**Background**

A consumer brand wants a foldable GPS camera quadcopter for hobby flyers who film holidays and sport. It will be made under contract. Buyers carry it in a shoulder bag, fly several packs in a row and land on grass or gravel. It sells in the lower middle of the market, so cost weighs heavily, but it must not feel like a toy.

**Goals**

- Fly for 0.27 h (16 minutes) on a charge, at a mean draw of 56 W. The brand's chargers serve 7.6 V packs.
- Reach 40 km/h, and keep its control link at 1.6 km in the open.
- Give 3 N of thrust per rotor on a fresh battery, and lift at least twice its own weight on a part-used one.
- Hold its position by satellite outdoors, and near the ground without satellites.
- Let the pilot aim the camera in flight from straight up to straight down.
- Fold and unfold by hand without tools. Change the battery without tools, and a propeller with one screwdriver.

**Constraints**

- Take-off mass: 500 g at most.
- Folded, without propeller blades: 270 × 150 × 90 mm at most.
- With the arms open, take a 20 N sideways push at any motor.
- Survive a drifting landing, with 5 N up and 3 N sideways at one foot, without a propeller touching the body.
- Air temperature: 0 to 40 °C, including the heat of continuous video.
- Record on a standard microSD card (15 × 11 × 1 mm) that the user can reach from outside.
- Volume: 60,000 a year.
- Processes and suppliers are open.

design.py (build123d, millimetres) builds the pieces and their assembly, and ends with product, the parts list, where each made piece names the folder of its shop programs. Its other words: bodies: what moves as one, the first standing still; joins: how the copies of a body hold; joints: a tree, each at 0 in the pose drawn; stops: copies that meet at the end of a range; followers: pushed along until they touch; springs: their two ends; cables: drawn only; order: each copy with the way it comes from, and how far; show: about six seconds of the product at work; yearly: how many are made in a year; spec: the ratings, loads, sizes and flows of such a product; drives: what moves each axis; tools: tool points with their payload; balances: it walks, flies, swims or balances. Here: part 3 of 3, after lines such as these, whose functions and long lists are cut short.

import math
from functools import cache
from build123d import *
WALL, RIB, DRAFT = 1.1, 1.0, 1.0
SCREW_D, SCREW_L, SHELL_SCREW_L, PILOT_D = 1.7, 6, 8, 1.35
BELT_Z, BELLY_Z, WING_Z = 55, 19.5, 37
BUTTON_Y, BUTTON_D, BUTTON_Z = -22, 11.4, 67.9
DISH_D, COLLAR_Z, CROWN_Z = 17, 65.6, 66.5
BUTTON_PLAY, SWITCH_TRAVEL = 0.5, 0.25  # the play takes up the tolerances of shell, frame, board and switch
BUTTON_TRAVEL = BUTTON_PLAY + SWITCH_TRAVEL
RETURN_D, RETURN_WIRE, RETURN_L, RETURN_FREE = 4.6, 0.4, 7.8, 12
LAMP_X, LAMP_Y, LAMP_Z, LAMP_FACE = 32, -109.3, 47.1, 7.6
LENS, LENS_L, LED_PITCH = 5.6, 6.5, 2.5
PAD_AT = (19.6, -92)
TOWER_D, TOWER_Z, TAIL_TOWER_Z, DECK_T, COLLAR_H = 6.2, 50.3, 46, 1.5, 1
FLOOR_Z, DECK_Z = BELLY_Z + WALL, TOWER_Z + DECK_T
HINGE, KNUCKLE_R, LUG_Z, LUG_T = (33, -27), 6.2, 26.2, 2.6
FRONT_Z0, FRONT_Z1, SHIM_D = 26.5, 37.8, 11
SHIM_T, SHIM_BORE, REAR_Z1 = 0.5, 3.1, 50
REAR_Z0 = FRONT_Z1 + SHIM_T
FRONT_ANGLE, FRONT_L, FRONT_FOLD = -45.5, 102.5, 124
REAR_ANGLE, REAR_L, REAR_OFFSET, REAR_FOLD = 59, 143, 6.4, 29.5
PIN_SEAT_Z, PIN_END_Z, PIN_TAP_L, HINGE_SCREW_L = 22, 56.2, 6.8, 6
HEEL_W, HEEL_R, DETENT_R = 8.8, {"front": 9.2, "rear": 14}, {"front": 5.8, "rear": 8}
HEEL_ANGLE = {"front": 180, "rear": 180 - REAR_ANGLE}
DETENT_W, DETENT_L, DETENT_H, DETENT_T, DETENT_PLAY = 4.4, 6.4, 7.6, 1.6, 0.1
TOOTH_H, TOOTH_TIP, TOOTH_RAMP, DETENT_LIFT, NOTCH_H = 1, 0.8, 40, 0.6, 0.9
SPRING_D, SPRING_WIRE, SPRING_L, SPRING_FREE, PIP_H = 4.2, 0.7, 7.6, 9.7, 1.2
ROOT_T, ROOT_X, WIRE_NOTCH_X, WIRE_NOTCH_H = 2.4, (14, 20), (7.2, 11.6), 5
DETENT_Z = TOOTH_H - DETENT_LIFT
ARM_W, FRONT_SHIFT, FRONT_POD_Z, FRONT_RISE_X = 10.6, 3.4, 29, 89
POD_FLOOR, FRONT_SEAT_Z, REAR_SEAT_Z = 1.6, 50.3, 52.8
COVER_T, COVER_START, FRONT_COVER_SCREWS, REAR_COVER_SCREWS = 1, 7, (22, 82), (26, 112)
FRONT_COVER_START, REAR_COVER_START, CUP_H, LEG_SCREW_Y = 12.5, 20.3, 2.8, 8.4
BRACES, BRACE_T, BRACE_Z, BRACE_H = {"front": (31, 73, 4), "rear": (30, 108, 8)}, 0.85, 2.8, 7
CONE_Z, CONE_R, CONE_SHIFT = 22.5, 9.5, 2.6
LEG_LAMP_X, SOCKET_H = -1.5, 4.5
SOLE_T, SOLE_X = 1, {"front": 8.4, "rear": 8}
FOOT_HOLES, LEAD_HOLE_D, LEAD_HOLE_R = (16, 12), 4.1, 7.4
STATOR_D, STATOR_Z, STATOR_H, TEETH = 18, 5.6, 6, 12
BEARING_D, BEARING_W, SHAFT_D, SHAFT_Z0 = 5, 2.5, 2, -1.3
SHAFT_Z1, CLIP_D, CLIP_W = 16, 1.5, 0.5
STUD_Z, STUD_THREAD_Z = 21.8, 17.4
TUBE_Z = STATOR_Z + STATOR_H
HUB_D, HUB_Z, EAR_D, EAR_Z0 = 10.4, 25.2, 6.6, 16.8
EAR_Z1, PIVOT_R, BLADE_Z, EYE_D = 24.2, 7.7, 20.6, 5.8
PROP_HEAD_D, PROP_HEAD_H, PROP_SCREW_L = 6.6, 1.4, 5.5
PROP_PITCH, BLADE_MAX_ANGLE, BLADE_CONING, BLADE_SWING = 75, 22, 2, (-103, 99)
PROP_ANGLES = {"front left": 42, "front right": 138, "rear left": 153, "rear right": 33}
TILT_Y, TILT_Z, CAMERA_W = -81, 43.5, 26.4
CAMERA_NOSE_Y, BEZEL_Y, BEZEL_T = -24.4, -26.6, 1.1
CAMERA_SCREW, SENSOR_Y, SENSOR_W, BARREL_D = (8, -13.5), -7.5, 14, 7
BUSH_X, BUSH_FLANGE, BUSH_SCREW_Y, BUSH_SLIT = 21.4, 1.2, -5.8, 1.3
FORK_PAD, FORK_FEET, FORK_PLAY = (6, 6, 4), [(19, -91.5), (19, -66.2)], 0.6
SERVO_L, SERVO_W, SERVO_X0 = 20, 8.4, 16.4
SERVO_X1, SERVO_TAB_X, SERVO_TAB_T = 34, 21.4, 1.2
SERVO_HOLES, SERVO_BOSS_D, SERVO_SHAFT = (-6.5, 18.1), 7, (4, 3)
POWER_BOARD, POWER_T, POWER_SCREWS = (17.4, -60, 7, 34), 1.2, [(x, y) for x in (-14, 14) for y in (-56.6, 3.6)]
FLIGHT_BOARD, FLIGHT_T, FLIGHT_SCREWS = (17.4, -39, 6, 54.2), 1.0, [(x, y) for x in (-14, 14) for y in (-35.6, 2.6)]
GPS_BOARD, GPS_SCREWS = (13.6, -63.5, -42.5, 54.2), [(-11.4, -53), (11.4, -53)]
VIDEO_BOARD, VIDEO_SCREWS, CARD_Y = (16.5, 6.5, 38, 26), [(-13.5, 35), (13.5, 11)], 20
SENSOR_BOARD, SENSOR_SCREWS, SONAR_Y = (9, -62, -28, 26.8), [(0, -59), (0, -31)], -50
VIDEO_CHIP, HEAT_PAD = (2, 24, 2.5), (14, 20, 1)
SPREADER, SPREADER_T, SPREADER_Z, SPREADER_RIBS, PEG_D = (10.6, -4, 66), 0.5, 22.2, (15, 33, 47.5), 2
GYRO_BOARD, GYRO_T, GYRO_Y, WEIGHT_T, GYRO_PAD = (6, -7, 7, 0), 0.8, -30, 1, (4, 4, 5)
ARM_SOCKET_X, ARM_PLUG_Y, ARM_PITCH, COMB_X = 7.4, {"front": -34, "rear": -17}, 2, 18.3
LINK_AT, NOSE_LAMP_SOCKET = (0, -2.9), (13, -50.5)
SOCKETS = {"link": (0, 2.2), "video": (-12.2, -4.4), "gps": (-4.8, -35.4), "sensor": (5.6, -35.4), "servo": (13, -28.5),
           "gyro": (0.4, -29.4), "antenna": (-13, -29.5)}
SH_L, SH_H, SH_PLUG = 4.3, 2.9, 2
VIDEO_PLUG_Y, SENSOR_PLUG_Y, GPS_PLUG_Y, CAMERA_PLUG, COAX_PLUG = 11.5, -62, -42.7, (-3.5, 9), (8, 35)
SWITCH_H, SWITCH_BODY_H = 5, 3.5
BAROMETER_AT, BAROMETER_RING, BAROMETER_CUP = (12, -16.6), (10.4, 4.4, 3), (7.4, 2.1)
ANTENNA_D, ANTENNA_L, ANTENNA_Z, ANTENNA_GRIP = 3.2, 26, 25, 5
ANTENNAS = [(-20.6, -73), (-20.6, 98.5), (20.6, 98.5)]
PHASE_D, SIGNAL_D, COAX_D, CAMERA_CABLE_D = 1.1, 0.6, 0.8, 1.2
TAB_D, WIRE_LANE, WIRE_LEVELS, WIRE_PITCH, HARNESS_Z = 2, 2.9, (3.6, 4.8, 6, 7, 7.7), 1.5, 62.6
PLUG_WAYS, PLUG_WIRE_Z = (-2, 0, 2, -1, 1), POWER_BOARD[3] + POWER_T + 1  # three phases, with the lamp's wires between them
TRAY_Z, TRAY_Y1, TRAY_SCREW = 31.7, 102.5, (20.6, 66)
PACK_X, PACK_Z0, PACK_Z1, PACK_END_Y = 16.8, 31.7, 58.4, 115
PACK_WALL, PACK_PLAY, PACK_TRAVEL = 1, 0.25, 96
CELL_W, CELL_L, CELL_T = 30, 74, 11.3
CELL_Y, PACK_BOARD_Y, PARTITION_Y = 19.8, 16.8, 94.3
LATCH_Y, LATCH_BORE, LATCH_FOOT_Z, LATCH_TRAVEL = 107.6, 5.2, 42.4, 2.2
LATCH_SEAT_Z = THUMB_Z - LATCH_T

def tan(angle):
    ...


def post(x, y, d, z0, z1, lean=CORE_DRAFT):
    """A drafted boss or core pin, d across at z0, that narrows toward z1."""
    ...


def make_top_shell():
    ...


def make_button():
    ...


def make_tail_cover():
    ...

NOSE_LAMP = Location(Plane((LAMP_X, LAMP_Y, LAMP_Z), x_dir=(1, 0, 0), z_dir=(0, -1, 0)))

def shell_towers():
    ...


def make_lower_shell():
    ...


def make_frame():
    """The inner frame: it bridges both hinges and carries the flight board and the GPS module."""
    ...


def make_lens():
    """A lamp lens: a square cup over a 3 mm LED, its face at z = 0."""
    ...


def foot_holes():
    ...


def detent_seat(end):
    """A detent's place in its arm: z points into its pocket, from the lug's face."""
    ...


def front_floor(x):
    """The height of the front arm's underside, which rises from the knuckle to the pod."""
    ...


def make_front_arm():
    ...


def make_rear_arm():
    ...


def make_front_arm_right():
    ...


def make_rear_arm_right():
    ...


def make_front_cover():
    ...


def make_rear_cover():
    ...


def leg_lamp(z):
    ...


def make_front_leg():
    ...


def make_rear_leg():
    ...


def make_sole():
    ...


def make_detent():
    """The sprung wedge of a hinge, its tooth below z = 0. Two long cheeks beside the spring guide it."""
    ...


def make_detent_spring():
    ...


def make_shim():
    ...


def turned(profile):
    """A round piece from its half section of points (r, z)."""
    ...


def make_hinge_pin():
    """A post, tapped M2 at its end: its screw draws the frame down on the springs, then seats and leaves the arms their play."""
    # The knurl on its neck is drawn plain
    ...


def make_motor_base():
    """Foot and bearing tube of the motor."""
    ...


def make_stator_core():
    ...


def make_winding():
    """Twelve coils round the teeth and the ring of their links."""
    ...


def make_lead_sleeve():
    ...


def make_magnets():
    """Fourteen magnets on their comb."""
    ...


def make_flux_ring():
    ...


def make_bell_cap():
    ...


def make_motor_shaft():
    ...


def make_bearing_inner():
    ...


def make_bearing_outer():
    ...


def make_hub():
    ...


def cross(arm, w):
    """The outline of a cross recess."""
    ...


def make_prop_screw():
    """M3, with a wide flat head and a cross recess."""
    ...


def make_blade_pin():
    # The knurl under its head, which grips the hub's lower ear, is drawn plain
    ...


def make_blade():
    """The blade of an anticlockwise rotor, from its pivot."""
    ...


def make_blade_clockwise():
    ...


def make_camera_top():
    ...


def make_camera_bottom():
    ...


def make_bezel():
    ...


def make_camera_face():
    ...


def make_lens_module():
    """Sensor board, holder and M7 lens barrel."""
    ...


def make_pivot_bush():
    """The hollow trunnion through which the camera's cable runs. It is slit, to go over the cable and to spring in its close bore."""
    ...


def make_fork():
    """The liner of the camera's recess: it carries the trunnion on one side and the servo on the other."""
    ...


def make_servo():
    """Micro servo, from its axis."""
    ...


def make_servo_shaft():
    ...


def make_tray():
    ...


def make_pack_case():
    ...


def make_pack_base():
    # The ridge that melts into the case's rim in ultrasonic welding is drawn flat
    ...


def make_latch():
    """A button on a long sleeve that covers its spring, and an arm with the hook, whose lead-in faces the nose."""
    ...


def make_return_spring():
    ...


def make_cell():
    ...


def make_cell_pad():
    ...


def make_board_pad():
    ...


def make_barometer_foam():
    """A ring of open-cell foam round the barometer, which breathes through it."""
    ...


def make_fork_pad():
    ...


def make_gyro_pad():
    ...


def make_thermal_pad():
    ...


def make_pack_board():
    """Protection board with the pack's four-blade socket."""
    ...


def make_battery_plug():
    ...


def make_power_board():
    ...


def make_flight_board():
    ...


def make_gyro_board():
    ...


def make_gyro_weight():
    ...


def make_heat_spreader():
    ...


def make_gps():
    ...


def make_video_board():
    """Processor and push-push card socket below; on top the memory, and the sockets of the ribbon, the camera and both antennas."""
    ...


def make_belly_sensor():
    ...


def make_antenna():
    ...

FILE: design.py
def make_switch():
    with BuildPart() as switch:
        Box(6, 6, SWITCH_BODY_H, align=(Align.CENTER, Align.CENTER, Align.MIN))
        add(post(0, 0, 3.56, 2 - SWITCH_TRAVEL, SWITCH_H, 0), mode=Mode.SUBTRACT)
    return switch.part


def make_switch_plunger():
    return turned([(0, 2), (1.75, 2), (1.75, SWITCH_H), (0, SWITCH_H)])


# ---------------------------------------------------------------- standard parts
def pan_screw(d, length, head_d, head_h, point):
    with BuildPart() as screw:
        add(turned([(0, -length), (point[0], -length), (d / 2, point[1] - length), (d / 2, 0), (head_d / 2, 0), (head_d / 2, 0.55 * head_h),
                    (0.33 * head_d, head_h), (0, head_h)]))
        with BuildSketch(Plane.XY.offset(head_h)):
            Polygon(*cross(0.27 * head_d, 0.06 * head_d), align=None)
        extrude(amount=-0.6 * head_h, mode=Mode.SUBTRACT)
    return screw.part


def make_screw(length=SCREW_L):
    return pan_screw(SCREW_D, length, 3.2, 1.4, (0.15, 1.36))


def make_shell_screw():
    return make_screw(SHELL_SCREW_L)


def make_m2_screw(length=4):
    return pan_screw(2, length, 4, 1.6, (0.75, 0.25))


def make_hinge_screw():
    return make_m2_screw(HINGE_SCREW_L)


def make_clip():
    with BuildPart() as clip:
        with BuildSketch():
            Circle(2)
            Circle(CLIP_D / 2, mode=Mode.SUBTRACT)
            with Locations((1.5, 0)):
                Rectangle(3, 1.25, mode=Mode.SUBTRACT)
        extrude(amount=0.4)
    return clip.part


def make_led():
    with BuildPart() as led:
        with BuildSketch(Plane.XZ):
            with BuildLine():
                Polyline((0, 5.16), (0, 0), (1.9, 0), (1.9, 1), (1.5, 1), (1.5, 3.66))
                RadiusArc((1.5, 3.66), (0, 5.16), -1.5)
            make_face()
        revolve(axis=Axis.Z)
        with GridLocations(LED_PITCH, 1, 2, 1):
            Box(0.5, 0.5, 4, align=(Align.CENTER, Align.CENTER, Align.MAX))
    return led.part


def make_foot():
    return turned([(0, 0), (0, -2), (2.9, -2), (3.5, -1.2), (3.5, 0)])


# ---------------------------------------------------------------- places
SIDES = {"left": 1, "right": -1}
ARMS = [(end, side) for end in ("front", "rear") for side in SIDES]
FLIP = Rot(180, 0, 0)


def arm_angle(end, side):
    angle = FRONT_ANGLE if end == "front" else REAR_ANGLE
    return angle if side == "left" else 180 - angle


def arm_frame(end, side):
    return Pos(SIDES[side] * HINGE[0], HINGE[1]) * Rot(0, 0, arm_angle(end, side))


def pod_frame(end, side):
    return arm_frame(end, side) * (Pos(FRONT_L, 0) if end == "front" else Pos(REAR_L, SIDES[side] * REAR_OFFSET))


def motor_frame(end, side):
    return pod_frame(end, side) * Pos(0, 0, FRONT_SEAT_Z if end == "front" else REAR_SEAT_Z)


def rotor_frame(end, side):
    return Pos(motor_frame(end, side).position) * Rot(0, 0, PROP_ANGLES[f"{end} {side}"])


def cover_frame(end, side):
    return arm_frame(end, side) * (Pos(0, SIDES[side] * FRONT_SHIFT, FRONT_Z0) if end == "front" else Pos(0, 0, REAR_Z0))


def detent_frame(end, side):
    seat = detent_seat(end) * Pos(0, 0, DETENT_Z)
    x, y, z = seat.position
    turn = Rot(0, 0, SIDES[side] * HEEL_ANGLE[end]) * (Location() if end == "front" else FLIP)
    return arm_frame(end, side) * Pos(x, SIDES[side] * y, z) * turn


def blade_frames(end, side):
    return [rotor_frame(end, side) * Rot(0, 0, turn) * Pos(PIVOT_R, 0, BLADE_Z) for turn in (0, 180)]


# Diagonal rotors must turn the same way to fly, so each rear propeller has the other hand than the one ahead of it
CLOCKWISE = [("front", "left"), ("rear", "right")]
ANTICLOCKWISE = [arm for arm in ARMS if arm not in CLOCKWISE]
MOTORS, ROTORS = [motor_frame(*arm) for arm in ARMS], [rotor_frame(*arm) for arm in ARMS]
CAMERA = Pos(0, TILT_Y, TILT_Z)
LAMPS = [pod_frame(*arm) * leg_lamp(CONE_Z if arm[0] == "front" else REAR_Z0 - WALL)
         for arm in ARMS] + [NOSE_LAMP, Pos(-2 * LAMP_X, 0) * NOSE_LAMP]
SWITCH = Pos(0, BUTTON_Y, FLIGHT_BOARD[3] + FLIGHT_T)
HINGES = [Pos(way * HINGE[0], HINGE[1]) for way in SIDES.values()]
LATCH_SPRING = Pos(0, LATCH_Y, LATCH_SEAT_Z - RETURN_L)
GYRO = Pos(0, GYRO_Y, TOWER_Z - GYRO_PAD[2]) * FLIP
GYRO_PADS = [GYRO * Pos(i * (GYRO_BOARD[0] - 2.2), j * (GYRO_BOARD[2] - 2.2), -GYRO_PAD[2]) for i in (1, -1) for j in (1, -1)]

# Thread-forming screws by what they hold
SCREWS = {
    **{f"front {side} cover": [cover_frame("front", side) * Pos(x, 0, front_floor(x) - FRONT_Z0 + CUP_H - 1) * FLIP
                               for x in FRONT_COVER_SCREWS] for side in SIDES},
    **{f"rear {side} cover": [cover_frame("rear", side) * Pos(x, 0, CUP_H - 1) * FLIP for x in REAR_COVER_SCREWS] for side in SIDES},
    **{f"{end} {side} leg": [pod_frame(end, side) * Pos(0, way * LEG_SCREW_Y, (FRONT_POD_Z if end == "front" else REAR_Z0) + CUP_H
                                                        - 1) * FLIP for way in (1, -1)] for end, side in ARMS},
    "camera": [CAMERA * Pos(way * CAMERA_SCREW[0], CAMERA_SCREW[1], -WALL) * FLIP for way in (1, -1)],
    "servo": [CAMERA * Pos(SERVO_TAB_X + SERVO_TAB_T, y, 0) * Rot(0, 90, 0) for y in SERVO_HOLES],
    "bush": [CAMERA * Pos(-BUSH_X - BUSH_FLANGE, BUSH_SCREW_Y, 0) * Rot(0, -90, 0)],
    "sensor": [Pos(x, y, SENSOR_BOARD[3] + 1) for x, y in SENSOR_SCREWS],
    "video": [Pos(x, y, VIDEO_BOARD[3] + 1) for x, y in VIDEO_SCREWS],
    "tray": [Pos(way * TRAY_SCREW[0], TRAY_SCREW[1], TRAY_Z) for way in (1, -1)],
    "power": [Pos(x, y, POWER_BOARD[3] + POWER_T) for x, y in POWER_SCREWS],
    "flight": [Pos(x, y, FLIGHT_BOARD[3] + FLIGHT_T) for x, y in FLIGHT_SCREWS],
    "gps": [Pos(x, y, GPS_BOARD[3] + 1) for x, y in GPS_SCREWS],
}
SHELL_SCREWS = [Pos(way * x, y, z - WALL) * FLIP for x, y, z in shell_towers() for way in (1, -1)]

if __name__ == "__main__":
    front_leg, rear_leg, front_cover, rear_cover = make_front_leg(), make_rear_leg(), make_front_cover(), make_rear_cover()
    sole, lens, led, screw = make_sole(), make_lens(), make_led(), make_screw()
    detent, detent_spring, shim, hinge_pin = make_detent(), make_detent_spring(), make_shim(), make_hinge_pin()
    base, core, winding = make_motor_base(), make_stator_core(), make_winding()
    magnets, ring, cap, shaft = make_magnets(), make_flux_ring(), make_bell_cap(), make_motor_shaft()
    inner, outer, clip, m2_screw, sleeve = make_bearing_inner(), make_bearing_outer(), make_clip(), make_m2_screw(), make_lead_sleeve()
    hub, blade, blade_clockwise = make_hub(), make_blade(), make_blade_clockwise()
    blade_pin, prop_screw = make_blade_pin(), make_prop_screw()
    cell, antenna, foot, return_spring, shell_screw = make_cell(), make_antenna(), make_foot(), make_return_spring(), make_shell_screw()
    hinge_screw, fork_pad, gyro_pad = make_hinge_screw(), make_fork_pad(), make_gyro_pad()
    assembly = Compound(children=[
        Location() * make_lower_shell(),  # Lower shell-1
        Location() * make_top_shell(),  # Top shell-1
        Location() * make_tail_cover(),  # Tail cover-1
        Location() * make_frame(),  # Inner frame-1
        Pos(0, BUTTON_Y) * make_button(),  # Power button-1
        *[Pos(way * PAD_AT[0], PAD_AT[1], BELLY_Z) * foot for way in (1, -1)],  # Chin pad
        *[place * lens for place in LAMPS],  # Lamp lens
        *[place * Pos(0, 0, -LENS_L - 1) * led for place in LAMPS],  # Lamp
        arm_frame("front", "left") * make_front_arm(),  # Front arm left-1
        arm_frame("front", "right") * make_front_arm_right(),  # Front arm right-1
        arm_frame("rear", "left") * make_rear_arm(),  # Rear arm left-1
        arm_frame("rear", "right") * make_rear_arm_right(),  # Rear arm right-1
        *[cover_frame("front", side) * front_cover for side in SIDES],  # Front arm cover
        *[cover_frame("rear", side) * rear_cover for side in SIDES],  # Rear arm cover
        *[pod_frame("front", side) * front_leg for side in SIDES],  # Front leg
        *[pod_frame("rear", side) * rear_leg for side in SIDES],  # Rear leg
        *[pod_frame(end, side) * Pos(SOLE_X[end], 0) * sole for end, side in ARMS],  # Sole
        *[detent_frame(*arm) * detent for arm in ARMS],  # Detent
        *[detent_frame(*arm) * Pos(0, 0, DETENT_T) * detent_spring for arm in ARMS],  # Detent spring
        *[place * Pos(0, 0, FRONT_Z1) * shim for place in HINGES],  # Hinge shim
        *[place * Pos(0, 0, PIN_SEAT_Z) * hinge_pin for place in HINGES],  # Hinge pin
        *[place * Pos(0, 0, PIN_END_Z) * hinge_screw for place in HINGES],  # Hinge screw
        *[place * base for place in MOTORS],  # Motor base
        *[place * core for place in MOTORS],  # Stator core
        *[place * winding for place in MOTORS],  # Stator winding
        *[place * Pos(-LEAD_HOLE_R, 0) * sleeve for place in MOTORS],  # Lead sleeve
        *[place * Pos(0, 0, z) * outer for place in MOTORS for z in (0, TUBE_Z - BEARING_W)],  # Bearing outer ring
        *[place * Pos(0, 0, z) * inner for place in ROTORS for z in (0, TUBE_Z - BEARING_W)],  # Bearing inner ring
        *[place * shaft for place in ROTORS],  # Motor shaft
        *[place * Pos(0, 0, 0.03 - CLIP_W) * clip for place in ROTORS],  # Shaft clip
        *[place * cap for place in ROTORS],  # Bell cap
        *[place * ring for place in ROTORS],  # Flux ring
        *[place * magnets for place in ROTORS],  # Magnet set
        *[place * Pos(x, y, -POD_FLOOR) * FLIP * m2_screw for place in MOTORS for x, y in foot_holes()],  # Motor screw
        *[place * hub for place in ROTORS],  # Propeller hub
        *[place * Pos(0, 0, HUB_Z - PROP_HEAD_H) * prop_screw for place in ROTORS],  # Propeller screw
        *[place * Pos(0, 0, EAR_Z0 - BLADE_Z) * blade_pin for arm in ARMS for place in blade_frames(*arm)],  # Blade pin
        *[place * blade_clockwise for arm in CLOCKWISE for place in blade_frames(*arm)],  # Blade clockwise
        *[place * blade for arm in ANTICLOCKWISE for place in blade_frames(*arm)],  # Blade anticlockwise
        Location() * make_fork(),  # Camera fork-1
        *[Pos(way * x, y, FLOOR_Z) * fork_pad for x, y in FORK_FEET for way in (1, -1)],  # Fork pad
        CAMERA * make_camera_top(),  # Camera case top-1
        CAMERA * make_camera_bottom(),  # Camera case bottom-1
        CAMERA * make_bezel(),  # Camera bezel-1
        CAMERA * make_camera_face(),  # Camera face-1
        CAMERA * make_lens_module(),  # Lens module-1
        CAMERA * Pos(-BUSH_X, 0, 0) * Rot(0, -90, 0) * make_pivot_bush(),  # Pivot bush-1
        CAMERA * make_servo(),  # Tilt servo-1
        CAMERA * make_servo_shaft(),  # Tilt servo shaft-1
        Pos(0, 0, POWER_BOARD[3]) * make_power_board(),  # Power board-1
        Location() * make_battery_plug(),  # Battery plug-1
        Pos(0, 0, FLIGHT_BOARD[3]) * make_flight_board(),  # Flight board-1
        SWITCH * make_switch(),  # Power switch-1
        SWITCH * make_switch_plunger(),  # Power switch plunger-1
        Pos(*BAROMETER_AT, FLIGHT_BOARD[3] + FLIGHT_T) * make_barometer_foam(),  # Barometer foam-1
        *[place * gyro_pad for place in GYRO_PADS],  # Gyro pad
        GYRO * make_gyro_weight(),  # Gyro weight-1
        GYRO * Pos(0, 0, WEIGHT_T) * make_gyro_board(),  # Gyro board-1
        Location() * make_gps(),  # GPS module-1
        Location() * make_video_board(),  # Video module-1
        Pos(0, 0, SPREADER_Z) * make_heat_spreader(),  # Heat spreader-1
        Pos(*VIDEO_CHIP[:2], SPREADER_Z + SPREADER_T) * make_thermal_pad(),  # Thermal pad-1
        Location() * make_belly_sensor(),  # Belly sensor-1
        *[Pos(*at, ANTENNA_Z + ANTENNA_L / 2) * antenna for at in ANTENNAS],  # Antenna
        Location() * make_tray(),  # Battery tray-1
        Location() * make_pack_case(),  # Battery case-1
        Location() * make_pack_base(),  # Battery base-1
        *[Pos(0, CELL_Y, PACK_Z0 + PACK_WALL + k * CELL_T) * cell for k in range(2)],  # Cell
        Pos(0, CELL_Y + CELL_L / 2, PACK_Z0 + PACK_WALL + 2 * CELL_T) * make_cell_pad(),  # Cell pad-1
        Location() * make_pack_board(),  # Pack board-1
        Pos(0, CELL_Y, PACK_Z0 + PACK_WALL + CELL_T) * Rot(90, 0, 0) * make_board_pad(),  # Board pad-1
        Location() * make_latch(),  # Battery latch-1
        *[place * return_spring for place in (LATCH_SPRING, SWITCH * Pos(0, 0, SWITCH_BODY_H))],  # Return spring
        *[place * screw for places in SCREWS.values() for place in places],  # Screw
        *[place * shell_screw for place in SHELL_SCREWS],  # Shell screw
    ])

GREY, DARK, BLACK = "#77787a plastic", "#4a4b4d plastic", "#1c1c1e plastic"


def made(name, material, finish, **more):
    return {name: {"folder": name.lower().replace(" ", "_"), "material": material, "finish": finish, **more}}


def bought(name, what, finish=None, material=None, grams=None, **more):
    return {name: {"bought": what, **{key: value for key, value in (("finish", finish), ("material", material), ("grams", grams)) if value},
                   **more}}


STATOR = "wound stator 1806, 12 teeth, brushless motor 7.6 V 1800 rpm/V 6 A"
BEARING = "ball bearing MR52ZZ 2 x 5 x 2.5"
SERVO = "micro servo 5 V 180 degrees 0.05 N m"
TACT = "tact switch 6 x 6 x 5 12 V 50 mA"
PIECES = [
    *[made(name, "PC-ABS", GREY)
      for name in ("Lower shell", "Top shell", "Tail cover", "Inner frame", "Power button", "Front arm cover", "Rear arm cover",
                   "Front leg", "Rear leg", "Camera case top", "Camera case bottom", "Battery case", "Battery base")],
    *[made(name, "PA6-GF30", GREY) for name in ("Front arm left", "Front arm right", "Rear arm left", "Rear arm right")],
    made("Camera fork", "PC-ABS", DARK), made("Battery tray", "PC-ABS", DARK), made("Camera face", "ABS", BLACK),
    made("Camera bezel", "ABS", "silver paint"), made("Lamp lens", "PC", "#e6e6e6 plastic"),
    *[made(name, "acetal (POM)", BLACK) for name in ("Detent", "Pivot bush", "Battery latch")],
    made("Propeller hub", "PA6-GF30", BLACK), made("Blade clockwise", "PA6-GF30", "#38383a plastic"),
    made("Blade anticlockwise", "PA6-GF30", "#38383a plastic"),
    made("Detent spring", "spring steel", "steel"), made("Return spring", "stainless steel 304", "stainless steel"),
    made("Hinge shim", "PET", BLACK), made("Sole", "rubber EPDM", "black rubber"),
    made("Hinge pin", "bolt steel 23MnB4", "zinc steel",
         threads=[{"male": False, "d": 2, "pitch": 0.4, "from": [0, 0, PIN_END_Z - PIN_SEAT_Z],
                   "to": [0, 0, PIN_END_Z - PIN_SEAT_Z - PIN_TAP_L]}]),
    made("Blade pin", "cold-heading steel C10C", "nickel"),
    made("Propeller screw", "cold-heading steel C10C", "blackened steel",
         threads=[{"male": True, "d": 3, "pitch": 0.5, "from": [0, 0, -0.6], "to": [0, 0, -PROP_SCREW_L]}]),
    made("Motor base", "aluminium 6061-T6", "aluminium"),
    made("Bell cap", "aluminium 6061-T6", "aluminium",
         threads=[{"male": False, "d": 3, "pitch": 0.5, "from": [0, 0, STUD_Z], "to": [0, 0, STUD_THREAD_Z]}]),
    made("Flux ring", "free-cutting steel 11SMnPb30", "zinc steel"), made("Motor shaft", "stainless steel 420", "stainless steel"),
    *[made(name, "foam", "black foam") for name in ("Cell pad", "Board pad", "Barometer foam", "Fork pad", "Gyro pad")],
    *[made(name, "FR4", "black") for name in ("Power board", "Flight board", "Gyro board")],
    made("Heat spreader", "aluminium 1050-H14", "aluminium"), made("Gyro weight", "galvanised steel DX51D", "zinc steel"),
    bought("Stator core", STATOR, "#4d7a5a paint", "steel", 4.4), bought("Stator winding", STATOR, "copper", "copper", 3.2),
    bought("Lead sleeve", "silicone sleeve 4 x 3.4, cut to length", "black rubber", "silicone", 0.02),
    bought("Magnet set", "NdFeB magnets N45, 14 poles on a comb, 21.4 x 6.6", "nickel", "steel", 3.1),
    bought("Bearing outer ring", BEARING, "steel", "steel", 0.11), bought("Bearing inner ring", BEARING, "steel", "steel", 0.08),
    bought("Shaft clip", "DIN6799 1.5"), bought("Motor screw", "ISO7045 M2x4"), bought("Screw", "TAPPING 1.7x6"),
    bought("Hinge screw", f"ISO7045 M2x{HINGE_SCREW_L}"), bought("Shell screw", "TAPPING 1.7x8"),
    bought("Lamp", "LED 3"), bought("Chin pad", "FOOT 7x2"),
    bought("Lens module", "camera module 3.3 V, 1/2.7 inch sensor, M7 lens 120 degrees f/2.0", "#141418 plastic", "ABS", 2.5),
    bought("Tilt servo", SERVO, BLACK, "ABS", 3.9), bought("Tilt servo shaft", SERVO, "white plastic", "acetal (POM)", 0.2),
    bought("Power switch", TACT, BLACK, "PA6", 0.25), bought("Power switch plunger", TACT, BLACK, "PA6", 0.05),
    bought("Battery plug", "four-blade battery connector, right angle, 3 mm pitch, 40 A", BLACK, "PA6", 1.6),
    bought("GPS module", "GPS and compass module 3.3 V 0.15 W with 18 mm patch antenna", "#c9a48a plastic", "FR4", 9),
    bought("Video module", "5 GHz Wi-Fi video module 5 V 2 W with push-push microSD socket", "#1d3f2c plastic", "FR4", 7),
    bought("Thermal pad", "thermal pad 14 x 20 x 1, 3 W/mK", "#8fa3b8 rubber", "silicone", 0.7),
    bought("Belly sensor", "optical flow and ultrasonic height sensor module 5 V 0.2 W", BLACK, "FR4", 3.5),
    bought("Antenna", "sleeve dipole antenna 2.4 and 5 GHz with coaxial lead", BLACK, "brass", 0.7),
    bought("Cell", "lithium polymer cell 3.8 V 2400 mAh 11.3 x 30 x 74", "aluminium", "aluminium", 49),
    bought("Pack board", "2S protection and balancing board 40 A with 50 A fuse, thermistor and four-blade socket", "#1d3f2c plastic",
           "FR4", 4),
]
UP, DOWN, FORE, AFT, PORT, STARBOARD = [0, 0, 1], [0, 0, -1], [0, -1, 0], [0, 1, 0], [1, 0, 0], [-1, 0, 0]


def point(frame, x=0.0, y=0.0, z=0.0):
    return [round(v, 2) for v in (frame * Pos(x, y, z)).position]


def heading(frame, x=0.0, y=0.0, z=0.0):
    return [round(v, 4) for v in (frame * Pos(x, y, z)).position - frame.position]


def copies(name, *numbers):
    return [f"{name}-{k}" for k in numbers]


def screws(what):
    first = sum(len(places) for places in list(SCREWS.values())[:list(SCREWS).index(what)])
    return copies("Screw", *range(first + 1, first + len(SCREWS[what]) + 1))

def put(names, way=None, travel=20, **more):
    return {"put": [names] if isinstance(names, str) else names, **({"from": way, "travel": travel} if way else {}), **more}


def group(name, *steps):
    return {"group": name, "steps": list(steps)}


def parked(end, side):
    """The turn that lays a rotor's blades along its arm, so that the arm can fold."""
    turn = arm_angle(end, side) - PROP_ANGLES[f"{end} {side}"]
    return round((-turn if (end, side) in CLOCKWISE else turn) % 180)


PARKED = {f"{end} {side} rotor": parked(end, side) for end, side in ARMS}

bodies, joins, joints, stops, followers, springs, drives, arm_groups, propeller_groups = {"airframe": []}, [], [], [], [], [], [], [], []
for k, (end, side) in enumerate(ARMS, 1):
    name, front, n = f"{end} {side}", end == "front", 1 + (side == "right")
    arm, cover, leg = f"{end.title()} arm {side}-1", f"{end.title()} arm cover-{n}", f"{end.title()} leg-{n}"
    lug, sole = "Lower shell-1" if front else "Inner frame-1", f"Sole-{k}"
    base, core, winding, cap, ring, magnets, shaft, clip, hub, prop_screw, cam, spring, lens, lamp, sleeve = (f"{piece}-{k}" for piece in (
        "Motor base", "Stator core", "Stator winding", "Bell cap", "Flux ring", "Magnet set", "Motor shaft", "Shaft clip", "Propeller hub",
        "Propeller screw", "Detent", "Detent spring", "Lamp lens", "Lamp", "Lead sleeve"))
    outers, inners, pins = (copies(piece, 2 * k - 1, 2 * k) for piece in ("Bearing outer ring", "Bearing inner ring", "Blade pin"))
    motor_screws, clockwise = copies("Motor screw", *range(4 * k - 3, 4 * k + 1)), (end, side) in CLOCKWISE
    blades = copies("Blade clockwise" if clockwise else "Blade anticlockwise", *((1, 2) if front else (3, 4)))
    fold, seat, spin = FRONT_FOLD if front else REAR_FOLD, detent_frame(end, side), DOWN if clockwise else UP
    bodies |= {f"{name} arm": [arm, cover, leg, sole, lens, lamp, spring, base, core, winding, sleeve, *outers, *motor_screws,
                               *screws(f"{name} cover"), *screws(f"{name} leg")],
               f"{name} detent": [cam], f"{name} rotor": [cap, ring, magnets, shaft, clip, hub, prop_screw, *inners, *pins]}
    joins += [[*pair, "glue"] for pair in ((sole, leg), (lens, leg), (lamp, lens), (core, base), (sleeve, base), (magnets, ring))]
    joins += [[pin, hub, "press"] for pin in pins]
    # These also have retaining compound, since a press of twice their tolerance would overstrain them
    joins += [[ring, cap, "press"], [shaft, cap, "press"], *[[outer, base, "press"] for outer in outers]]
    joins += [[prop_screw, cap, "glue"], *[[screw, base, "glue"] for screw in motor_screws]]  # removable threadlocker
    joints += [{"name": f"{name} fold", "type": "hinge", "on": "airframe", "moves": f"{name} arm",
                "at": point(HINGES[n - 1], z=(FRONT_Z0 + FRONT_Z1 if front else REAR_Z0 + REAR_Z1) / 2),
                "axis": UP if side == "left" else DOWN, "range": [0, fold],
                "holds_by": [cam, lug], "lifted": True, "after": {**PARKED, f"rear {side} fold": REAR_FOLD} if front else PARKED},
               {"name": f"{name} detent", "type": "slide", "on": f"{name} arm", "moves": f"{name} detent", "at": point(seat),
                "axis": heading(seat, z=1), "range": [0, DETENT_LIFT + 0.3]},
               {"name": f"{name} rotor", "type": "hinge", "on": f"{name} arm", "moves": f"{name} rotor",
                "at": point(MOTORS[k - 1], z=TUBE_Z / 2), "axis": spin}]
    stops += [{"joint": f"{name} fold", "at": 0, "between": [arm, lug]},
              {"joint": f"{name} fold", "at": fold, "between": [arm, f"Rear arm {side}-1"] if front else [arm, lug]}]
    followers.append({"joint": f"{name} detent", "between": [cam, lug], "toward": -1})
    springs.append({"copy": spring, "from": [f"{name} arm", point(seat, z=DETENT_T + SPRING_L)],
                    "to": [f"{name} detent", point(seat, z=DETENT_T)]})
    # 5.3 mN m/A at 3.4 A and 6 A; 13,680 rpm unloaded. The propeller takes 0.011 N m in hover and 0.027 at 11,000 rpm and 2.5 N
    drives.append({"joint": f"{name} rotor", "by": [core, magnets], "rated": 0.018, "peak": 0.032, "speed": 82000})
    for i, (blade, frame) in enumerate(zip(blades, blade_frames(end, side)), 1):
        bodies[f"{name} blade {i}"] = [blade]
        joints.append({"name": f"{name} blade {i}", "type": "hinge", "on": f"{name} rotor", "moves": f"{name} blade {i}",
                       "at": point(frame), "axis": spin, "range": list(BLADE_SWING), "holds_by": "load"})
        stops += [{"joint": f"{name} blade {i}", "at": angle, "between": [blade, hub]} for angle in BLADE_SWING]
    inward = heading(seat, z=-1)
    # Once its magnets are bonded, each bell is balanced to G6.3 with a dab of compound; blades are paired by weight to 5 mg
    arm_groups += [
        group(f"{name} bell", put(cap), put(shaft, DOWN), put(ring, DOWN), put(magnets, DOWN)),
        group(f"{name} motor", put(base), put([outers[0], inners[0]], DOWN, 8), put([outers[1], inners[1]], UP, 8), put(sleeve, UP),
              put([core, winding], UP), put(f"@{name} bell", UP, 25), put(clip, heading(ROTORS[k - 1], -1), 15)),
        group(f"{name} leg", put(leg), put(sole, DOWN), put(lens, DOWN, 45), put(lamp, UP, 12)),
        group(f"{name} arm", put(arm), put(f"@{name} motor", UP), put(motor_screws, DOWN, 30), put(cover, DOWN),
              put(screws(f"{name} cover"), DOWN), put(f"@{name} leg", DOWN), put(screws(f"{name} leg"), DOWN, 45),
              put(spring, inward), put(cam, inward))]
    propeller_groups.append(group(f"{name} propeller", put(hub),
                                  *[put(blade, heading(frame, 1), 10) for blade, frame in zip(blades, blade_frames(end, side))],
                                  put(pins, DOWN, 12)))

bodies |= {"camera": ["Camera case top-1", "Camera case bottom-1", "Camera bezel-1", "Camera face-1", "Lens module-1", "Tilt servo shaft-1",
                      *screws("camera")],
           "battery": ["Battery case-1", "Battery base-1", "Cell-1", "Cell-2", "Cell pad-1", "Board pad-1", "Pack board-1",
                       "Return spring-1"],
           "latch": ["Battery latch-1"], "button": ["Power button-1"], "plunger": ["Power switch plunger-1"]}
FORK_PADS = copies("Fork pad", 1, 2, 3, 4)
joins += [*[[foot, "Lower shell-1", "glue"] for foot in copies("Chin pad", 1, 2) + copies("Lamp lens", 5, 6) + copies("Antenna", 1, 2, 3)],
          *[[f"Lamp-{k}", f"Lamp lens-{k}", "glue"] for k in (5, 6)],
          ["Camera bezel-1", "Camera case top-1", "glue"], ["Camera bezel-1", "Camera case bottom-1", "glue"],
          ["Battery plug-1", "Power board-1", "solder"], ["Power switch-1", "Flight board-1", "solder"],
          ["Barometer foam-1", "Flight board-1", "glue"],
          *[["Lens module-1", half, "glue"] for half in ("Camera case bottom-1", "Camera case top-1")],
          ["Camera face-1", "Camera bezel-1", "glue"],
          *[[foam, to, "glue"] for foam in FORK_PADS for to in ("Lower shell-1", "Camera fork-1")],
          *[[foam, to, "glue"] for foam in copies("Gyro pad", 1, 2, 3, 4) for to in ("Inner frame-1", "Gyro weight-1")],
          ["Gyro board-1", "Gyro weight-1", "glue"], ["Heat spreader-1", "Lower shell-1", "glue"],
          ["Thermal pad-1", "Heat spreader-1", "glue"], *[[pin, "Lower shell-1", "press"] for pin in copies("Hinge pin", 1, 2)],
          ["Battery base-1", "Battery case-1", "weld"], ["Cell-1", "Battery base-1", "glue"], ["Cell-2", "Cell-1", "glue"],
          ["Cell pad-1", "Cell-2", "glue"],
          ["Board pad-1", "Cell-1", "glue"], ["Pack board-1", "Board pad-1", "glue"], ["Pack board-1", "Battery base-1", "glue"]]
joins += [[f"Hinge screw-{k}", f"Hinge pin-{k}", "glue"] for k in (1, 2)]  # removable threadlocker
LATCH_AT = [0, LATCH_Y, LATCH_SEAT_Z]
joints += [{"name": "camera tilt", "type": "hinge", "on": "airframe", "moves": "camera", "at": [0, TILT_Y, TILT_Z], "axis": STARBOARD,
            "range": [-90, 90]},
           {"name": "battery", "type": "slide", "on": "airframe", "moves": "battery", "at": [0, TRAY_SCREW[1], PACK_Z0], "axis": AFT,
            "range": [0, PACK_TRAVEL], "comes_out": True, "after": {"latch": LATCH_TRAVEL},
            "holds_by": ["Battery latch-1", "Tail cover-1"]},
           {"name": "latch", "type": "slide", "on": "battery", "moves": "latch", "at": LATCH_AT, "axis": DOWN, "range": [0, LATCH_TRAVEL]},
           {"name": "power button", "type": "slide", "on": "airframe", "moves": "button", "at": [0, BUTTON_Y, BUTTON_Z], "axis": DOWN,
            "range": [0, BUTTON_TRAVEL]},
           # The switch's own dome returns its plunger
           {"name": "power switch", "type": "slide", "on": "airframe", "moves": "plunger", "at": point(SWITCH, z=SWITCH_H), "axis": DOWN,
            "range": [0, SWITCH_TRAVEL], "holds_by": ["Power switch plunger-1", "Power switch-1"]}]
stops += [{"joint": "battery", "at": 0, "between": ["Battery case-1", "Battery tray-1"]},
          {"joint": "latch", "at": 0, "between": ["Battery latch-1", "Battery case-1"]},
          {"joint": "latch", "at": LATCH_TRAVEL, "between": ["Battery latch-1", "Battery base-1"]},
          {"joint": "power button", "at": 0, "between": ["Power button-1", "Top shell-1"]},
          {"joint": "power button", "at": BUTTON_TRAVEL, "between": ["Power button-1", "Power switch plunger-1"]},  # which then bottoms
          {"joint": "power switch", "at": SWITCH_TRAVEL, "between": ["Power switch plunger-1", "Power switch-1"]}]
followers.append({"joint": "power switch", "between": ["Power switch plunger-1", "Power button-1"], "toward": -1})
springs += [{"copy": "Return spring-1", "from": ["battery", point(LATCH_SPRING)], "to": ["latch", LATCH_AT]},
            {"copy": "Return spring-2", "from": ["airframe", point(SWITCH, z=SWITCH_BODY_H)], "to": ["button", [0, BUTTON_Y, CROWN_Z]]}]
drives.append({"joint": "camera tilt", "by": ["Tilt servo-1", "Tilt servo shaft-1"], "rated": 0.03, "peak": 0.05, "speed": 40})

# Each lead is plugged in as its piece is fitted, while the socket is still open from above: the camera's and the video antennas' before tray
# and power board, the arms' before the frame. The camera's flat plug passes the fork's bore end on, and the slit bush follows it
order = [
    put("Lower shell-1"), put(copies("Hinge pin", 1, 2), DOWN, 40), put(copies("Chin pad", 1, 2), DOWN),
    put(copies("Lamp lens", 5, 6), FORE), put(copies("Lamp", 5, 6), path=[[0, 9, 0], [0, 0, 25]]),
    put(copies("Antenna", 1, 2, 3), UP, 45), put(FORK_PADS, UP, 45),
    put("Belly sensor-1", UP, 45), put(screws("sensor"), UP, 45),
    put("Heat spreader-1", UP, 45), put("Thermal pad-1", UP, 45), put("Video module-1", UP, 45), put(screws("video"), UP, 45),
    group("camera", put("Camera case bottom-1"), put("Lens module-1", UP), put("Camera case top-1", UP), put(screws("camera"), DOWN),
          put("Camera face-1", FORE), put("Camera bezel-1", FORE)),
    group("fork", put("Camera fork-1"), put("@camera", FORE, 40), put("Pivot bush-1", STARBOARD), put(screws("bush"), STARBOARD),
          put(["Tilt servo-1", "Tilt servo shaft-1"], PORT), put(screws("servo"), PORT)), put("@fork", UP, 50),
    put("Battery tray-1", UP, 35), put(screws("tray"), UP, 35),
    group("power board", put("Power board-1"), put("Battery plug-1", UP)), put("@power board", UP, 35), put(screws("power"), UP, 35),
    *arm_groups, *[put(f"@front {side} arm", UP, 60) for side in SIDES], put(copies("Hinge shim", 1, 2), UP, 30),
    *[put(f"@rear {side} arm", UP, 70) for side in SIDES],
    group("frame", put("Inner frame-1"), put(copies("Gyro pad", 1, 2, 3, 4), DOWN), put("Gyro weight-1", DOWN), put("Gyro board-1", DOWN)),
    put("@frame", UP, 45), put(copies("Hinge screw", 1, 2), UP),
    group("flight board", put("Flight board-1"), put(["Power switch-1", "Power switch plunger-1"], UP), put("Barometer foam-1", UP)),
    put("@flight board", UP), put(screws("flight"), UP),
    put("GPS module-1", UP), put(screws("gps"), UP), put("Return spring-2", UP), put("Power button-1", UP), put("Tail cover-1", UP, 50),
    put("Top shell-1", UP, 30), put(copies("Shell screw", *range(1, len(SHELL_SCREWS) + 1)), DOWN, 40),
    *propeller_groups, *[put(f"@{end} {side} propeller", UP) for end, side in ARMS], put(copies("Propeller screw", 1, 2, 3, 4), UP),
    group("battery", put("Battery base-1"), put("Cell-1", UP), put("Cell-2", UP), put("Cell pad-1", UP), put("Board pad-1", FORE),
          put("Pack board-1", FORE), put("Return spring-1", UP), put("Battery latch-1", UP, 25), put("Battery case-1", UP, 30)),
    put("@battery", AFT, PACK_TRAVEL + 5, aside={"Battery latch-1": [0, 0, -LATCH_TRAVEL]}),
]


def cable(d, finish, corners, shift=(0, 0, 0), way=1, bodies=()):
    """A cable through its corners, each rounded to three diameters; way -1 lays it to starboard. bodies names the body of its first
    corners: the rest lie on the airframe."""
    points = [Vector(way * p.X, p.Y, p.Z) for p in (Vector(corner) + Vector(shift) for corner in corners)]
    runs, names = [(b - a).normalized() for a, b in zip(points, points[1:])], [*bodies, *["airframe"] * len(points)]
    stations = [(names[0], points[0], runs[0])]
    for name, corner, before, after in zip(names[1:], points[1:], runs, runs[1:]):
        reach = 3.1 * d * tan(before.get_angle(after) / 2)
        stations += [(name, corner - before * reach, before), (name, corner + after * reach, after)]
    stations.append((names[len(points) - 1], points[-1], runs[-1]))
    return {"d": d, "finish": finish,
            "through": [[name, [round(v, 2) for v in at], [round(v, 3) for v in run]] for name, at, run in stations]}


def ribbon(count, corners):
    """Wires side by side at the 1 mm pitch of a JST SH plug."""
    return [cable(SIGNAL_D, "red plastic" if k == 0 else BLACK, corners, (k - (count - 1) / 2, 0, 0)) for k in range(count)]


def arm_wires(end, side):
    """Three phases and the lamp's two wires lie one above the other beside the screw bosses, and in front flat on the cover under the
    braces. They leave the root with a slack bow, and lie side by side through the comb into their plug."""
    # From the root to the comb they hang loose and follow the fold, but are drawn fixed to the airframe
    front, frame, wires = end == "front", arm_frame(end, "left"), []
    length, offset, seat, floor, lane = (FRONT_L, 0, FRONT_SEAT_Z, FRONT_Z0,
                                         FRONT_SHIFT + WIRE_LANE) if front else (REAR_L, REAR_OFFSET, REAR_SEAT_Z, REAR_Z0, WIRE_LANE)
    lamp_z = (CONE_Z if front else REAR_Z0 - WALL) + LENS_L + 4.6
    (inner, outer), (first, last, _) = FRONT_COVER_SCREWS, BRACES["front"]
    for k, (rise, way) in enumerate(zip(WIRE_LEVELS, PLUG_WAYS)):
        z, far, phase, hole = floor + rise, front_floor(outer) + rise - k / 5, k < 3, length - LEAD_HOLE_R
        if phase:
            y = offset + (1 - k) * PHASE_D
            start = [(hole, y, seat + STATOR_Z - 1.5),
                     *([(hole, y, far), (outer + 2, lane, far)] if front else [(hole, y, seat - 4.5 + k / 2), (hole, lane, z)])]
        else:
            x = length + LEG_LAMP_X + (k - 3.5) * LED_PITCH
            start = [(x, offset, lamp_z),
                     *([(x - 4, k, far), (outer + 2, lane, far)] if front else [(x - 2, lane - 1.4, z), (length - 12, lane - 1.4, z),
                                                                                (length - 20, lane, z)])]
        plug_y, low = ARM_PLUG_Y[end] + way * ARM_PITCH, z - WIRE_LEVELS[0] + PHASE_D / 2
        if front:
            flat = [(x, lane - k * WIRE_PITCH, front_floor(x) + COVER_T + PHASE_D / 2 + 0.05) for x in (last + 1, first - 1)]
            root = [(outer - 2, lane, far), *flat, (inner + 2, lane, z + 0.4), (16, lane, z + 0.2), (8, lane - 0.7, z), (-4, lane - 0.7, z)]
            inside = [point(frame, -HEEL_R[end] - 2, lane - 0.2, z), (22.7, -21.5, z + 0.5), (22.7, plug_y, PLUG_WIRE_Z)]
        else:
            root = [(24, lane, z), (16.5, lane - 1.3, low), (WIRE_NOTCH_X[1] - 0.8, lane - 1.3, low)]
            inside = [(26.5, -16.8, low), (21.4, plug_y, PLUG_WIRE_Z)]
        on_arm = [point(frame, *corner) for corner in start + root]
        wires.append(cable(PHASE_D if phase else SIGNAL_D, BLACK, [*on_arm, *inside, (ARM_SOCKET_X + 3, plug_y, PLUG_WIRE_Z)],
                           way=SIDES[side], bodies=[f"{end} {side} arm"] * len(on_arm)))
    return wires


def nose_lamp_wires(side):
    """From the lamp's legs along the wing, over the servo and down into a socket of the power board."""
    (x, y), top, wires = NOSE_LAMP_SOCKET, TOWER_Z - 1.2, []
    for k in range(2):
        leg, pad = LAMP_X + (0.5 - k) * LED_PITCH, x + 0.5 - k
        corners = [(leg, LAMP_Y + LENS_L + 5, LAMP_Z), (leg, -94, LAMP_Z), (25 - k, -86, top), (25 - k, -57.6 - k, top), (pad, y, top - 4),
                   (pad, y, POWER_BOARD[3] + POWER_T)]
        wires.append(cable(SIGNAL_D, BLACK, corners, way=SIDES[side]))
    return wires


def from_socket(name, *corners):
    """Up out of a socket of the flight board, then on by those corners."""
    return [(*SOCKETS[name], FLIGHT_BOARD[3] + FLIGHT_T), (*SOCKETS[name], HARNESS_Z), *corners]


# Where the ribbons pass the boards' edges
REAR_WAY_Y, FRONT_WAY_Y, WINDOW_Y = POWER_BOARD[2] + 0.8, SENSOR_PLUG_Y - 2.2, (FLIGHT_BOARD[1] + GPS_BOARD[2]) / 2
GYRO_PLUG_Z = TOWER_Z - GYRO_PAD[2] - WEIGHT_T - GYRO_T - SH_H / 2
VIDEO_TOP, SENSOR_TOP = VIDEO_BOARD[3] + 1, SENSOR_BOARD[3] + 1


def under_board(name, edge, z, to):
    """Up out of a socket of the flight board, down past the board's edge to the height z, and on to that y."""
    x = SOCKETS[name][0]
    return from_socket(name, (x, edge, HARNESS_Z), (x, edge, z), (x, to, z))


# Rails
#   7.6 V, 26 A at full throttle: two cells in series, through the pack's 50 A fuse, its 40 A protection board and the 40 A four-blade
#     plug to the power board. A 1 milliohm shunt in the return tells the processor the current, and it holds the sum of the throttles
#     to 30 A, so that neither a throttle step nor a blocked rotor trips the pack.
#   5 V, 2 A: the power board's step-down converter, switched on by the button and held on by the processor.
#     It feeds the flight board, video module, servo, belly sensor and lamps.
#   3.3 V, 0.6 A each: one regulator on the power board for the four motor controllers and the shunt's amplifier,
#     one on the flight board for processor, sensors, radio and GPS. The video module feeds the camera.
# Loads
#   Motors, 6.3 A each at full throttle: a six-transistor bridge with push-pull gate drivers and a sensorless controller each on the
#     power board; three 24 AWG phases through the arm to its plug, 6.5 A a way. No encoder and no brake.
#   Lamps: 5 V through a resistor and a common switch on the power board; two wires each, in the arm's plug or in one of their own.
#   Tilt servo: a processor timer, three wires. Gyro: I2C, five wires, so that its 3.3 V lead fits no four-way socket, which has 5 V.
#   GPS and compass: serial and I2C, six wires. Belly sensor and video module: serial, four wires each.
#   Camera: a micro-coaxial bundle through the pivot bush to the video module.
#   Radio: 2.4 GHz through a power and low-noise amplifier, +20 dBm and -100 dBm; at 1.6 km that leaves 20 dB to spare.
#   Stop: on a radio command the processor stops the motors; on a long press of the button it drops the 5 V rail, and pull-downs open
#     all four bridges. Pulling the battery isolates.
# The plugs in the sockets of the three made boards are not drawn, and the cells' flat tabs are drawn round
cables = [
    *[wire for arm in ARMS for wire in arm_wires(*arm)], *[wire for side in SIDES for wire in nose_lamp_wires(side)],
    *ribbon(11, [*under_board("link", REAR_WAY_Y, 45, LINK_AT[1]), (*LINK_AT, POWER_BOARD[3] + POWER_T)]),
    *ribbon(6, under_board("gps", WINDOW_Y, GPS_BOARD[3] - SH_H / 2, GPS_PLUG_Y)),
    *ribbon(5, under_board("gyro", WINDOW_Y, GYRO_PLUG_Z, GYRO_Y + GYRO_BOARD[1] + 2)),
    *ribbon(4, under_board("video", REAR_WAY_Y, VIDEO_TOP + SH_H / 2, VIDEO_PLUG_Y)),
    *ribbon(4, [*under_board("sensor", WINDOW_Y, 44, FRONT_WAY_Y),
                *[(SOCKETS["sensor"][0], y, SENSOR_TOP + SH_H / 2) for y in (FRONT_WAY_Y, SENSOR_PLUG_Y)]]),
    *ribbon(3, from_socket("servo", (14.5, -50, HARNESS_Z - 1), (28, -60, 55), (28, -60, TILT_Z),
                           (28, TILT_Y + SERVO_L - SERVO_W / 2, TILT_Z))),
    cable(CAMERA_CABLE_D, BLACK,
          [(3, TILT_Y + SENSOR_Y + 0.5, TILT_Z), (3, TILT_Y, TILT_Z), (-26.6, TILT_Y, TILT_Z), (-26.6, -71, TILT_Z), (-20.5, -63, 40),
           *[(x, y, VIDEO_TOP + 0.8) for x, y in ((-20.5, -59), (-12, -49), (-12, -14), (CAMERA_PLUG[0], -4), CAMERA_PLUG)]],
          bodies=["camera"] * 2),
    cable(COAX_D, BLACK, from_socket("antenna", (-14.5, -51, HARNESS_Z - 1), (*ANTENNAS[0], 58), (*ANTENNAS[0], ANTENNA_Z + ANTENNA_L))),
    *[cable(COAX_D, BLACK, [(*ANTENNAS[2], ANTENNA_Z), (*ANTENNAS[2], FLOOR_Z + 1.2), (14, ANTENNAS[2][1], FLOOR_Z + 1.2),
                            *[(COAX_PLUG[0], y, z) for y, z in ((92, 25), (48, VIDEO_TOP + 1.6), (COAX_PLUG[1] + 1.2, VIDEO_TOP + 1.6))]],
            way=way) for way in SIDES.values()],
    *[cable(TAB_D, "nickel", [(x, CELL_Y, z), (x, PACK_BOARD_Y + 1, z)], bodies=["battery"] * 2) for x in (-10.5, 10.5)
      for z in (PACK_Z0 + PACK_WALL + k * CELL_T for k in (0.5, 1.5))],
]

ROTOR_NAMES = [f"{end} {side} rotor" for end, side in ARMS]
product = {
    "name": "Folding GPS camera quadcopter", "yearly": 60000, "balances": True,
    "pieces": {name: piece for entry in PIECES for name, piece in entry.items()},
    "bodies": bodies, "joins": joins, "joints": joints, "stops": stops, "followers": followers, "springs": springs, "drives": drives,
    "cables": cables, "order": order,
    "tools": [{"on": "Lens module-1", "at": [0, TILT_Y + BEZEL_Y, TILT_Z], "payload_kg": 0}],
    "show": [{"move": PARKED, "seconds": 0.3}, {"move": {f"rear {side} fold": REAR_FOLD for side in SIDES}, "seconds": 0.5},
             {"move": {f"front {side} fold": FRONT_FOLD for side in SIDES}, "seconds": 0.8},
             {"move": {f"front {side} fold": 0 for side in SIDES}, "seconds": 0.8},
             {"move": {f"rear {side} fold": 0 for side in SIDES}, "seconds": 0.5},
             {"move": {"power button": BUTTON_TRAVEL}, "seconds": 0.1}, {"move": {"power button": 0}, "light": True, "seconds": 0.1},
             *[{"move": {**{rotor: 1440 * k for rotor in ROTOR_NAMES}, "camera tilt": tilt}, "seconds": 1.2, "steady": True}
               for k, tilt in enumerate((90, -90, 0), 1)]],
    "spec": {"grams": 452, "volts": 7.6, "watts": 58, "run_hours": 0.27,
             "loads": [*[{"on": f"Propeller hub-{k}", "newtons": 3, "way": UP} for k in (1, 3)],  # full thrust on a fresh battery
                       *[{"joint": f"{end} left fold", "newton_metres": round(20 * length / 1000, 1)}  # 20 N at a pod, against its stop
                         for end, length in (("front", FRONT_L), ("rear", REAR_L))]]},
}
